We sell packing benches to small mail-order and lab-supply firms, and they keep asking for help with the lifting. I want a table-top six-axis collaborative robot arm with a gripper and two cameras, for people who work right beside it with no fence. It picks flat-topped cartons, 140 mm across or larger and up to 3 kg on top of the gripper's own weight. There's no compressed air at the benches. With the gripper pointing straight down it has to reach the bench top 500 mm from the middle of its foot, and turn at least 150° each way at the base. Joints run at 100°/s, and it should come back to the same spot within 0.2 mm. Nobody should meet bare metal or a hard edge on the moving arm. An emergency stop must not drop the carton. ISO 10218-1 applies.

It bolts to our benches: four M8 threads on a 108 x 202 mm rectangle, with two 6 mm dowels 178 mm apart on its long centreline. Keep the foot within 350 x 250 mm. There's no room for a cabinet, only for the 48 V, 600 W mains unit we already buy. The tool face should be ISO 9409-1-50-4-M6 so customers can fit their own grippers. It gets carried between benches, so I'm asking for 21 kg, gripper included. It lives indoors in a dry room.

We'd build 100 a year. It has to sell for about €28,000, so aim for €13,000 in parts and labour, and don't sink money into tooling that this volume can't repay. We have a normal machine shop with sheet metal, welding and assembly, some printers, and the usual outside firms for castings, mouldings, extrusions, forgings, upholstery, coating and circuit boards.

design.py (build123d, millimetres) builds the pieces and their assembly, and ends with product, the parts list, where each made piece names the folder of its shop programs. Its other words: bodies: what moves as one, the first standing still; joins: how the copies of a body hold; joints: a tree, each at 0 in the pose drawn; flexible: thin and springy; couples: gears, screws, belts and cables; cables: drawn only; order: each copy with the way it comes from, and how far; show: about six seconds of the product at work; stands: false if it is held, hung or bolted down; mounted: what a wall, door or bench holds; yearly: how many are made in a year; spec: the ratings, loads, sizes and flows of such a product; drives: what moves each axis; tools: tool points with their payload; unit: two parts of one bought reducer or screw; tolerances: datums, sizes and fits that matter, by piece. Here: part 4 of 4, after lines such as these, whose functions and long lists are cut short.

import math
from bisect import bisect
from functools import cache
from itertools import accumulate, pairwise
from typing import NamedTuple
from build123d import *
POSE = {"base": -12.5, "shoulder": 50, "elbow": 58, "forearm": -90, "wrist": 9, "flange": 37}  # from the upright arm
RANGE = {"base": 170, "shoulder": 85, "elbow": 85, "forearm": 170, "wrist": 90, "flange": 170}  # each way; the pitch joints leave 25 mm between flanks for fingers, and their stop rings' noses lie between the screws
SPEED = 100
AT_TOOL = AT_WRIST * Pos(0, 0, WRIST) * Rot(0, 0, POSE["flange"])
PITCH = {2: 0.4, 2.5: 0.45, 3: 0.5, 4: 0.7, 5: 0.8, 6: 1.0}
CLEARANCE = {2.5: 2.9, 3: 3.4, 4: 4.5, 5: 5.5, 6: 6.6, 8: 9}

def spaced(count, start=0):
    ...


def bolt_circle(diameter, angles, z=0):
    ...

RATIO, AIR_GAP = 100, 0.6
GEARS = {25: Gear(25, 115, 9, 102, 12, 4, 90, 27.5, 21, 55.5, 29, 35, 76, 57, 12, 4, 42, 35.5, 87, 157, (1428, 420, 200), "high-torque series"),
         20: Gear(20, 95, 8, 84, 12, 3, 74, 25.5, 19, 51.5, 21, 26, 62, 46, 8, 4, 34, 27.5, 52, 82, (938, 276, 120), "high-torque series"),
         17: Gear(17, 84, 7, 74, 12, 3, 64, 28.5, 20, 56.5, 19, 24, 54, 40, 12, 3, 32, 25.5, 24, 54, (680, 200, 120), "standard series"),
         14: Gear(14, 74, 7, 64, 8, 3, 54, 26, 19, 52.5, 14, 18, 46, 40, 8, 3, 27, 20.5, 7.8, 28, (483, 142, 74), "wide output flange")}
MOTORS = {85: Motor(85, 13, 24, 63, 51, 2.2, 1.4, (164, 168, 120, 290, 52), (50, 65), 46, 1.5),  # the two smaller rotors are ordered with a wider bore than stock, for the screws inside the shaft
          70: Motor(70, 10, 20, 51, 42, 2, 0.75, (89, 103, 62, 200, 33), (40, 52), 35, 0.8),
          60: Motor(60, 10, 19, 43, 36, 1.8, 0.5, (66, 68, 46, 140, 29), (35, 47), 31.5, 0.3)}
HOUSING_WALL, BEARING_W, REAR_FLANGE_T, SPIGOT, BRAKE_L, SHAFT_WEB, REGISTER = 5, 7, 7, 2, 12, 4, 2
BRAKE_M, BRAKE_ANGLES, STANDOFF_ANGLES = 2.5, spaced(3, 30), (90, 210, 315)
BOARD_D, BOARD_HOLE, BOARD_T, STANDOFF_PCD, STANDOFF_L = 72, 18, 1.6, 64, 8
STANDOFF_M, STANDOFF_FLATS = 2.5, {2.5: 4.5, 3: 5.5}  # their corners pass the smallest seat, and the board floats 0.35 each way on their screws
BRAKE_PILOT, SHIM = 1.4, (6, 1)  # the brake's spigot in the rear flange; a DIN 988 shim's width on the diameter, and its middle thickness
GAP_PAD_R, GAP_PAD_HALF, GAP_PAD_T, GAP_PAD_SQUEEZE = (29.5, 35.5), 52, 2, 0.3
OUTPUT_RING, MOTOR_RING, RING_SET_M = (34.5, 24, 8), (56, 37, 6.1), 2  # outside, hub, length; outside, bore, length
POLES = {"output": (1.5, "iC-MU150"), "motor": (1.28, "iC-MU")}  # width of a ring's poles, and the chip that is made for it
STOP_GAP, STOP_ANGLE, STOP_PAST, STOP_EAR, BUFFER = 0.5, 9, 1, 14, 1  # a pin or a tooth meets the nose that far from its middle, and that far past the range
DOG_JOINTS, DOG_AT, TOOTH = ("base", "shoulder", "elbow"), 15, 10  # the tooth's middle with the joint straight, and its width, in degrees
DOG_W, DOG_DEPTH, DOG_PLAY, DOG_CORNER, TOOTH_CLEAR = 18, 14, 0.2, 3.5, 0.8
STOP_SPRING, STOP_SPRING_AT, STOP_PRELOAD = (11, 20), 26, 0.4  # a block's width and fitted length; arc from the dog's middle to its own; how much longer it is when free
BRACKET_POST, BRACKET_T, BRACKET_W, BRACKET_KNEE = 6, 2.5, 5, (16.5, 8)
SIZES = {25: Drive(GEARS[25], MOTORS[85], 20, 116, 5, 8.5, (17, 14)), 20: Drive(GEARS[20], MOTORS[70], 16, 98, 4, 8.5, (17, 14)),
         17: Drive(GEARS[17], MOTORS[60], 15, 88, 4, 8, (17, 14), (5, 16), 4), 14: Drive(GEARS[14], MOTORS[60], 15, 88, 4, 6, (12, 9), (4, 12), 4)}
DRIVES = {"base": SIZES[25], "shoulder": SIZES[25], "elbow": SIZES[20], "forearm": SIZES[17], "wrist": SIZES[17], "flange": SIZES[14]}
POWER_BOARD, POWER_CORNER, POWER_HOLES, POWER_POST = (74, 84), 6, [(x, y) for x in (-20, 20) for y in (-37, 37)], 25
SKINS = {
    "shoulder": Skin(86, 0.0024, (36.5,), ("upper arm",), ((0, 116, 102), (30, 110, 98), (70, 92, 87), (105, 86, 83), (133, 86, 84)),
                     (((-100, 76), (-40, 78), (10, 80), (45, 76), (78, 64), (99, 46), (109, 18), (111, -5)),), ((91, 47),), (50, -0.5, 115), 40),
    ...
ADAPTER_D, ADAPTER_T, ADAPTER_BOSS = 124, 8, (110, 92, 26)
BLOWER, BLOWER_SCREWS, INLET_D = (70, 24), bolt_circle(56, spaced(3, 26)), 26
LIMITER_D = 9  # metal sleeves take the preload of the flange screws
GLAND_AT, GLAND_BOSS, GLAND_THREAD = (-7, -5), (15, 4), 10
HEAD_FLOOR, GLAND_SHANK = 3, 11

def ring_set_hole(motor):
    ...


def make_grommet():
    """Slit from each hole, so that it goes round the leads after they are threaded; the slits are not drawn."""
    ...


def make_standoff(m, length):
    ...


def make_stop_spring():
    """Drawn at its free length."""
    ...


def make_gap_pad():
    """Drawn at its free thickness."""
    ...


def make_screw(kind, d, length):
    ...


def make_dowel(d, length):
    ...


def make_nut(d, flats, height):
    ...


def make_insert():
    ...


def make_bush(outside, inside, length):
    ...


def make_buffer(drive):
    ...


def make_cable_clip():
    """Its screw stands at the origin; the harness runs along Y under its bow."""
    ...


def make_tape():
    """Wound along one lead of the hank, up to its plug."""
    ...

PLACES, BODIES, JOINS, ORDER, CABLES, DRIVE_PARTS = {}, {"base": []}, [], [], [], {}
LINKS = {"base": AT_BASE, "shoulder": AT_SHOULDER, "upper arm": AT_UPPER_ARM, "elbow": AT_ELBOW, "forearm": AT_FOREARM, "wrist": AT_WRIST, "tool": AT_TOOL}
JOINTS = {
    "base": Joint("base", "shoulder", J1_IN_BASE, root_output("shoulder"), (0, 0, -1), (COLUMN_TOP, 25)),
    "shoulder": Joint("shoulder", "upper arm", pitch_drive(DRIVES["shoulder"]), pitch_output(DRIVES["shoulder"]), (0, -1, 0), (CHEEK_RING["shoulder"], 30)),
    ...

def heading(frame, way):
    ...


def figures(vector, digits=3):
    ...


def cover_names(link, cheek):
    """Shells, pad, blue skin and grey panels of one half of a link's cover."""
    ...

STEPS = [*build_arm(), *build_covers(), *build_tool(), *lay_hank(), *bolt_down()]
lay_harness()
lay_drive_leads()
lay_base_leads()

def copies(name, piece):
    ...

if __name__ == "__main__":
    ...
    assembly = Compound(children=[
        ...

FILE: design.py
        *copies("Tape", make_tape()),  # Tape
        *copies("Cable clip", make_cable_clip()),  # Cable clip
        *copies("Short standoff", make_standoff(STANDOFF_M, STANDOFF_L)),  # Short standoff
        *copies("Bracket standoff", make_standoff(STANDOFF_M, BRACKET_POST)),  # Bracket standoff
        *copies("Long standoff", make_standoff(3, POWER_POST)),  # Long standoff
        *copies("Harness grommet", make_grommet()),  # Harness grommet
        *copies("Stop buffer 4", make_buffer(SIZES[14])),  # Stop buffer 4
        *copies("Stop buffer 5", make_buffer(SIZES[17])),  # Stop buffer 5
        *copies("Stop spring", make_stop_spring()),  # Stop spring
        *copies("Thermal gap pad", make_gap_pad()),  # Thermal gap pad
        *copies("Compression limiter", make_bush(LIMITER_D, CLEARANCE[6], ADAPTER_T)),  # Compression limiter
        *copies("Gland nut", make_nut(GLAND_THREAD, 13, 3)),  # Gland nut
        *copies("Socket nut", make_nut(16, 19, 3)),  # Socket nut
        *copies("Nut M3", make_nut(3, 5.5, 2.4)),  # Nut M3
        *copies("Insert M4", make_insert()),  # Insert M4
        *copies("Cap screw M2.5x25", make_screw("ISO4762", 2.5, 25)),  # Cap screw M2.5x25
        *copies("Cap screw M3x6", make_screw("ISO4762", 3, 6)),  # Cap screw M3x6
        *copies("Cap screw M3x8", make_screw("ISO4762", 3, 8)),  # Cap screw M3x8
        *copies("Cap screw M3x10", make_screw("ISO4762", 3, 10)),  # Cap screw M3x10
        *copies("Cap screw M3x12", make_screw("ISO4762", 3, 12)),  # Cap screw M3x12
        *copies("Cap screw M3x14", make_screw("ISO4762", 3, 14)),  # Cap screw M3x14
        *copies("Cap screw M4x14", make_screw("ISO4762", 4, 14)),  # Cap screw M4x14
        *copies("Cap screw M4x25", make_screw("ISO4762", 4, 25)),  # Cap screw M4x25
        *copies("Cap screw M4x30", make_screw("ISO4762", 4, 30)),  # Cap screw M4x30
        *copies("Cap screw M4x35", make_screw("ISO4762", 4, 35)),  # Cap screw M4x35
        *copies("Cap screw M5x16", make_screw("ISO4762", 5, 16)),  # Cap screw M5x16
        *copies("Cap screw M5x25", make_screw("ISO4762", 5, 25)),  # Cap screw M5x25
        *copies("Cap screw M5x30", make_screw("ISO4762", 5, 30)),  # Cap screw M5x30
        *copies("Cap screw M6x16", make_screw("ISO4762", 6, 16)),  # Cap screw M6x16
        *copies("Countersunk screw M3x8", make_screw("ISO10642", 3, 8)),  # Countersunk screw M3x8
        *copies("Countersunk screw M3x16", make_screw("ISO10642", 3, 16)),  # Countersunk screw M3x16
        *copies("Countersunk screw M4x16", make_screw("ISO10642", 4, 16)),  # Countersunk screw M4x16
        *copies("Countersunk screw M4x20", make_screw("ISO10642", 4, 20)),  # Countersunk screw M4x20
        *copies("Dowel 4x12", make_dowel(4, 12)),  # Dowel 4x12
        *copies("Dowel 6x12", make_dowel(6, 12)),  # Dowel 6x12
        *copies("Pan screw M2.5x6", make_screw("ISO7045", 2.5, 6)),  # Pan screw M2.5x6
        *copies("Pan screw M3x5", make_screw("ISO7045", 3, 5)),  # Pan screw M3x5
        *copies("Pan screw M3x8", make_screw("ISO7045", 3, 8)),  # Pan screw M3x8
        *copies("Pan screw M3x10", make_screw("ISO7045", 3, 10)),  # Pan screw M3x10
        *copies("Pan screw M3x20", make_screw("ISO7045", 3, 20)),  # Pan screw M3x20
        *copies("Set screw M2x3", make_screw("ISO4026", 2, 3)),  # Set screw M2x3
        *copies("Stop pin 4x12", make_dowel(4, 12)),  # Stop pin 4x12
        *copies("Stop pin 5x16", make_dowel(5, 16)),  # Stop pin 5x16
        *copies("Tapping screw 2.2x6.5", make_screw("TAPPING", 2.2, 6.5)),  # Tapping screw 2.2x6.5
        *copies("Tapping screw 2.9x8", make_screw("TAPPING", 2.9, 8)),  # Tapping screw 2.9x8
        *copies("Tapping screw 2.9x9.5", make_screw("TAPPING", 2.9, 9.5)),  # Tapping screw 2.9x9.5
        *copies("Tapping screw 2.9x13", make_screw("TAPPING", 2.9, 13)),  # Tapping screw 2.9x13
        *copies("Tapping screw 2.9x16", make_screw("TAPPING", 2.9, 16)),  # Tapping screw 2.9x16
        *copies("Tapping screw 2.9x19", make_screw("TAPPING", 2.9, 19)),  # Tapping screw 2.9x19
        *copies("Thread lock screw M5x12", make_screw("ISO4762", 5, 12)),  # Thread lock screw M5x12
        *copies("Thread lock screw M6x16", make_screw("ISO4762", 6, 16)),  # Thread lock screw M6x16
    ])


# ---------------------------------------------------------------- parts list
BLUE, GREY, BLACK = "#27498a leather", "#b4b4b2 leather", "#1e1f22 plastic"
FASTENERS = {"Cap screw": "ISO4762", "Thread lock screw": "ISO4762", "Pan screw": "ISO7045", "Countersunk screw": "ISO10642", "Set screw": "ISO4026", "Tapping screw": "TAPPING", "Washer": "ISO7089", "Dowel": "ISO2338", "Nut": "ISO4032"}
BRIGHT = {name: {"finish": "zinc steel"} for name in ("Countersunk screw M4x16", "Pan screw M3x20", "Nut M3", "Tapping screw 2.2x6.5", "Washer M8")}


def made(names, material, finish):
    return {name: {"folder": name.lower().replace(" ", "_"), "material": material, "finish": finish} for name in names}


def bought(name, material, finish, grams, threads=()):
    return {"bought": name, "material": material, "finish": finish, "grams": grams, **({"threads": list(threads)} if threads else {})}


def thread(d, start, depth, male=False, pitch=None):
    return {"male": male, "d": d, "pitch": pitch or PITCH[d], "from": figures(start), "to": figures(Vector(start) + Vector(0, 0, depth))}


PANEL_THREAD = thread(16, (0, 0, 0), -14, True, 1.5)


def cover_pieces():
    halves = [cover_names(link, cheek) for link in ("base", *SKINS) for cheek in (True, False)]
    shells, pads, skins, panels = zip(*halves)
    return {**made(sum(shells, []), "PA12", "#c4c6c8 plastic"), **made(["Cuff shell"], "PA12", BLACK), **made([*pads, "Cuff pad"], "foam", "#b4b4b2 rubber"),
            **made([*skins, "Cuff skin"], "leather", BLUE), **made(sum(panels, []), "leather", GREY)}


def reducer_pieces(gear):
    unit = f"strain wave reducer, hollow unit {gear.size} with crossed roller bearing and seals, {gear.series}, {RATIO} to 1, {gear.rated} N m, bore {gear.bore}"
    out = [thread(gear.out_m, p, -1.5 * gear.out_m) for p in bolt_circle(gear.out_pcd, gear.out_angles, gear.out_z)]
    cam = [thread(3, p, 4.5) for p in bolt_circle(gear.in_pcd, spaced(6), gear.out_z + 1 - gear.length)]
    return {f"Reducer {part} {gear.size}": bought(unit, "steel", finish, grams, threads)
            for part, finish, grams, threads in zip(("housing", "output", "input"), ("blackened steel", "steel", "steel"), gear.grams, ((), out, cam))}


def motor_pieces(motor):
    size, (inner, outer), (stack, windings, rotor, brake, bearing) = motor.d, motor.bearing, motor.grams
    kit = f"frameless torque motor {size} x {motor.stack}, bore {motor.bore}, 48 V, {motor.torque} N m, with thermistor and two leads of 0.5 mm2 to a phase"
    held = f"spring-applied brake {size}, {motor.brake_torque} N m, 24 V 4 W, with a centring spigot and a cable groove"
    ball, set_screw = f"thin section ball bearing {inner} x {outer} x {BEARING_W}, sealed", ring_set_hole(motor).places[0]
    return {f"Stator {size}": bought(kit, "steel", "steel", stack), f"Windings {size}": bought(kit, "copper", "copper", windings), f"Rotor {size}": bought(kit, "steel", "chrome", rotor),
            f"Brake magnet {size}": bought(held, "steel", "blackened steel", round(0.85 * brake), [thread(STANDOFF_M, p, 6.5) for p in bolt_circle(STANDOFF_PCD, STANDOFF_ANGLES, -BRAKE_L)]),
            f"Brake disc {size}": bought(held, "steel", "#6b4f35 plastic", round(0.15 * brake)),
            f"Bearing inner ring {inner}": bought(ball, "steel", "steel", bearing / 2), f"Bearing outer ring {inner}": bought(ball, "steel", "steel", bearing / 2),
            f"Motor encoder ring {size}": bought(f"magnetic nonius encoder ring {MOTOR_RING[0]}, 64 and 63 pole pairs, {POLES['motor'][0]} mm poles, on a hub for a {inner - 1} shaft", "aluminium", "dark grey plastic", 14,
                                                 [{**thread(RING_SET_M, set_screw, 0), "to": figures(set_screw - (3, 0, 0))}])}


def standoff_piece(m, length):
    flats = STANDOFF_FLATS[m]
    return bought(f"hexagon standoff M{m} x {length}, {flats} across flats, male and female", "brass", "brass", round(0.0066 * flats ** 2 * (length + 2), 1), [thread(m, (0, 0, 0), -6, True), thread(m, (0, 0, length), -4.8)])


def hinge(name, joint):
    return {"name": name, "type": "hinge", "on": joint.on, "moves": joint.moves, "at": figures(joint.at.position, 4), "axis": figures(heading(LINKS[joint.moves], joint.axis), 7),
            "range": [-RANGE[name] - POSE[name], RANGE[name] - POSE[name]]}


product = {
    "name": "Six-axis collaborative robot arm with padded covers and a printed suction tool",
    "yearly": 100,
    "pieces": {
        **made(["Base plate", "Tray", "Column", "Shoulder root", "Shoulder cheek", "Upper arm beam", "Ring root", "Forearm root", "Forearm cheek", "Wrist cheek", "Tool flange", "Heat bridge",
                *[f"{piece} {size}" for piece in ("Drive housing", "Cable tube") for size in SIZES], *[f"Rear flange {size}" for size in MOTORS]], "aluminium 6061-T6", "aluminium"),
        **made(["Elbow cheek", *[f"Motor shaft {size}" for size in SIZES], *[f"Stop {'block' if drive.pin else 'dog'} {size}" for size, drive in SIZES.items()],
                *[f"{joint.capitalize()} stop ring" for joint in DOG_JOINTS]], "aluminium 7075-T6", "aluminium"),
        **made(["Base ring"], "aluminium 5052-H32", "aluminium"),
        **made(["Lead bracket", "Relay holder"], "PA12", "#c4c6c8 plastic"),
        **made(["Socket panel", "Face plate"], "aluminium 5052-H32", "black paint"),
        **made(["Drive board", "Power board"], "FR4", "green plastic"),
        **cover_pieces(),
        **made(["Tool adapter", "Tool body", "End ring", "Head bracket", "Head case", "Head lid"], "PETG", "#26282b plastic"),
        **made(["Tool sleeve", "Cuff ring"], "rubber", "black plastic"),
        **made(["Suction seal"], "foam", "black rubber"),
        **made(["Tube bush", "Tube bush 14"], "acetal (POM)", "white plastic"),
        **{name: piece for gear in GEARS.values() for name, piece in reducer_pieces(gear).items()},
        **{name: piece for motor in MOTORS.values() for name, piece in motor_pieces(motor).items()},
        **{name: bought(f"magnetic nonius encoder ring {OUTPUT_RING[0]}, 32 and 31 pole pairs, {POLES['output'][0]} mm poles, on a hub for a {drive.tube_end} shaft", "aluminium", "dark grey plastic", 8)
           for name, drive in (("Output encoder ring", SIZES[25]), ("Output encoder ring 14", SIZES[14]))},
        **{f"Stop pin {d}x{length}": bought(f"hardened dowel pin {d} m6 x {length}, ISO 8734", "steel", "steel", round(0.006 * d * d * length, 1)) for d, length in (drive.pin for drive in SIZES.values() if drive.pin)},
        **{f"Stop buffer {drive.pin[0]}": bought(f"polyurethane buffer sleeve {drive.pin[0]} x {drive.pin[0] + 2 * BUFFER} x {drive.pin_out:g}", "TPU", "yellow rubber", 0.2) for drive in SIZES.values() if drive.pin},
        "Stop spring": bought(f"polyurethane buffer bar, 95 Shore A, {STOP_SPRING[0]} x {DOG_DEPTH}, cut to {STOP_SPRING[1] + STOP_PRELOAD}", "TPU", "yellow rubber", 3.7),
        **{name: bought(f"shim ring DIN 988, {drive.tube_end} x {drive.tube_end + SHIM[0]} x {SHIM[1]}, picked from a set", "steel", "steel", 1.3) for name, drive in (("Encoder shim", SIZES[25]), ("Encoder shim 14", SIZES[14]))},
        "Thermal gap pad": bought(f"insulating thermal gap pad, 3 W/m K, 15 Shore 00, {GAP_PAD_T} thick, self-adhesive on one side, die-cut", "silicone", "#7fa6c9 rubber", 2),
        "Power plug": bought("keyed locking connector, 2 mm high, 4 contacts of 6.5 A, two to a pole, header and plug", "PA6", "black plastic", 0.6),
        "Bus plug": bought("keyed locking connector, 2 mm high, 6 poles, 3 A, header and plug", "PA6", "black plastic", 0.5),
        "Motor plug": bought("keyed locking connector, 2 mm high, 6 contacts of 6.5 A, two to a phase, header and plug", "PA6", "black plastic", 0.8),
        "Brake plug": bought("keyed locking connector, 2 mm high, 4 poles, 3 A, header and plug", "PA6", "black plastic", 0.4),
        "Supply plug": bought("keyed power connector XT30, 2 poles, 30 A, header and plug", "PA6", "yellow plastic", 2),
        **{f"{name} plug": bought(f"keyed connector PH, {poles} poles, 2 A, header and plug", "PA6", "white plastic", 1) for name, poles in (("Arm", 6), ("Stop", 8), ("Computer", 10))},
        **{f"{name} socket": bought(f"circular panel connector M16, {rating}", "brass", "chrome", 22, [PANEL_THREAD])
           for name, rating in (("Supply", "supply, 63 V 16 A"), ("Stop", "emergency stop and reset, 2 channels"), ("Network", "Ethernet"), ("Signal", "24 V inputs and outputs"))},
        "Fuse holder": bought("panel fuse holder M16, opened from the front, with a slow fuse 10 A 125 V DC", "PA6", "black plastic", 12, [PANEL_THREAD]),
        "Release button": bought("short-body push button M16, momentary, 24 V 3 A", "steel", "steel", 14, [PANEL_THREAD]),
        "Safety relay": bought("safety relay for a 35 mm rail, PL e, 24 V 2 W: two channels with cross-fault detection, monitored reset, three force-guided paths of 6 A and a signal output", "PA6", "yellow plastic", 150),
        "Pin header": bought("pin header, 4 poles, 2.54 pitch", "brass", "chrome", 0.3),
        "Lead tie": {**bought("cable tie 2.5 x 100", "PA6", "#e4e2d4 plastic", 0.3), "flexible": True},
        "Socket nut": bought("panel nut M16 x 1.5", "brass", "chrome", 3, [thread(16, (0, 0, 0), 3, pitch=1.5)]),
        "Braking resistor": bought("aluminium-housed resistor 8.2 ohm 50 W, with thermal cut-out", "aluminium", "brass", 32),
        **{name: bought("push-pull tool connector 9 mm, 4 poles, 3 A, socket and plug", "brass", "chrome", grams) for name, grams in (("Tool socket", 3), ("Tool plug", 5))},
        "Computer": bought("fanless embedded computer with Ethernet, CAN and digital I/O, 24 V 10 W", "aluminium", "dark grey paint", 160),
        "Blower": bought("radial blower 24 V 30 W, 9 kPa, with its own driver, a PWM input and a USB lead for setting up", "PA6", "black plastic", 95, [thread(3, p, -6) for p in BLOWER_SCREWS]),
        "Camera": bought("USB board camera with M12 lens, 5 V 1 W", "PC", "black plastic", 14),
        "Gland": bought("nylon cable gland M10 x 1", "PA6", "black plastic", 2, [thread(GLAND_THREAD, (0, 0, 0), -GLAND_SHANK, True, 1)]),
        "Gland nut": bought("nylon lock nut M10 x 1 for a cable gland", "PA6", "black plastic", 0.3, [thread(GLAND_THREAD, (0, 0, 0), 3, pitch=1)]),
        "USB plug": bought("USB A plug, moulded on its lead", "PVC", "black plastic", 3), "USB plug shell": bought("USB A plug, moulded on its lead", "steel", "chrome", 1),
        "Cable tie": {**bought("cable tie 3.6 x 200", "PA6", "#e4e2d4 plastic", 1), "flexible": True},
        "Tape": bought("PVC adhesive tape", "PVC", "#7b8087 plastic", 2),
        "Harness grommet": bought("slit silicone cable grommet 14 x 8, for two leads", "silicone", "black rubber", 1),
        "Window bush": bought("silicone cable bush 25 x 21 x 6", "silicone", "black rubber", 1),
        "Strain relief": bought("rubber strain relief bush 6 x 8, for a 3.5 lead", "rubber", "black rubber", 0.2),
        "Compression limiter": bought("knurled compression limiter for M6, 9 x 8", "brass", "brass", 2),
        "Cable clip": bought("nylon cable clamp for M3", "PA6", "white plastic", 0.5),
        "Short standoff": standoff_piece(STANDOFF_M, STANDOFF_L), "Bracket standoff": standoff_piece(STANDOFF_M, BRACKET_POST), "Long standoff": standoff_piece(3, POWER_POST),
        "Table bolt": bought("socket head bolt M8 into the table", "steel", "zinc steel", 15),
        "Insert M4": {"bought": "INSERT M4x6"},
        # Cap screws are class 12.9, and every screw in metal is set with thread lock.
        **{name: {"bought": f"{FASTENERS[kind]} {size}", **BRIGHT.get(name, {})} for name in PLACES for kind, _, size in [name.rpartition(" ")] if kind in FASTENERS},
    },
    "bodies": BODIES,
    "joins": JOINS,
    "joints": [*[hinge(name, joint) for name, joint in JOINTS.items()],
               *[{key: value for key, value in {**hinge(name, joint), "name": f"{name} rotor", "moves": f"{name} rotor"}.items() if key != "range"} for name, joint in JOINTS.items()]],
    "couples": [{"follows": f"{name} rotor", "drive": name, "ratio": -RATIO, "between": DRIVE_PARTS[name]["between"], "unit": True} for name in JOINTS],
    # rated is the reducer's; each motor gives more, at 80% efficiency. The drive boards limit the current to peak, which the reducers bear.
    "drives": [{"joint": name, "by": DRIVE_PARTS[name]["by"], "rated": drive.gear.rated, "peak": drive.gear.peak, "speed": SPEED, "brake": True} for name, drive in DRIVES.items()],
    # That tool's 9 kPa inside its seal hold 82 N, and about 50 N along the face.
    "tools": [{"on": "Tool flange-1", "at": figures(AT_TOOL.position), "payload_kg": 3}],
    # 48 V, 12.5 A: from the mains unit outside, by the supply socket and the 10 A slow fuse beside it, to the power board. Its two stop switches, in series, feed
    #   the arm's power lead (4 x 0.5 mm2), which runs from drive board to drive board. Each is a pair of 80 V 50 A MOSFETs that ramps the rail up with 2 A.
    #   From 55 V down to 53.5 V a clamp switches the braking resistor across that rail: 370 W.
    # 24 V, 3 A: from the converter on the power board, never cut. It feeds the computer, the stop circuit and, each by its own resettable fuse, the brake feed and
    #   the bus lead (24 V, ground, CAN, brake feed, tool line). From the power board it is wired pin to pin. A drive board's two bus headers stand back to back,
    #   so from one drive board to the next it is wired 1 to 6, 2 to 5 and so on. It ends at the tool socket, which takes 24 V, ground and the tool line.
    # 5 V and 3.3 V, 0.2 A: from the converter on each drive board, which either rail feeds, for its two encoder chips, its controller and its CAN transceiver.
    # Each motor: the three half bridges of its drive board, by its six orange leads. The largest takes 7.1 A at its joint's rated torque, and 13 A for a
    #   second at the peak: half of that to a contact. Its thermistor goes to that board by the white lead; above 80 C the joint slows down.
    # Each brake: 24 V, 0.17 A from the brake feed through that board's brake switch, by the black lead. Once open it is held at half the voltage, with 1 W.
    #   An 18 V clamp across its coil lets it close quickly.
    # Each encoder ring: the chip facing it on the underside of that board. The cameras: their own USB leads, 5 V.
    # The blower: 24 V, 1.25 A by the tool socket, so a stop doesn't drop the load. The computer switches it and sets its speed by the tool line.
    #   The pin header on the tool body brings its supply, speed input and tacho out for testing.
    # Emergency stop: two channels and the reset button go from the stop socket to the safety relay, which checks its own contacts and takes a reset only as the
    #   button is let go. Two of its paths work the two stop switches, the third is in the brake feed. The computer reads back the relay's state, the brake feed
    #   and both switches, and won't run on if they differ.
    # Release button: an input of the computer. While it is held, with the stop circuit reset, the motors carry the arm's weight and it is guided by hand.
    "cables": CABLES,
    "tolerances": {f"Rear flange {d}": {"features": [{"at": [d / 2, 0, SPIGOT / 2], "size": "h6"}]} for d in MOTORS},  # the spigot, which centres the rear bearing
    "order": ORDER + STEPS,
    "show": [{"move": {"shoulder": -35, "elbow": -20, "wrist": 30, "forearm": 45}, "seconds": 1.2},
             {"move": {"base": 100, "forearm": 90, "flange": -90}, "seconds": 1.4},
             {"move": {"shoulder": 0, "elbow": 12, "wrist": 51}, "seconds": 1},
             {"move": {"shoulder": -35, "elbow": -20, "base": -75, "flange": 45}, "seconds": 1.8},
             {"move": {name: 0 for name in JOINTS}, "seconds": 1.2}],
    "stands": False,
    "mounted": ["Base plate-1", *[f"Table bolt-{k}" for k in range(1, 5)]],
    "spec": {"grams": 21000, "volts": 48, "watts": 600, "mates": [["Tool flange-1", "PCD 50"]]},
}
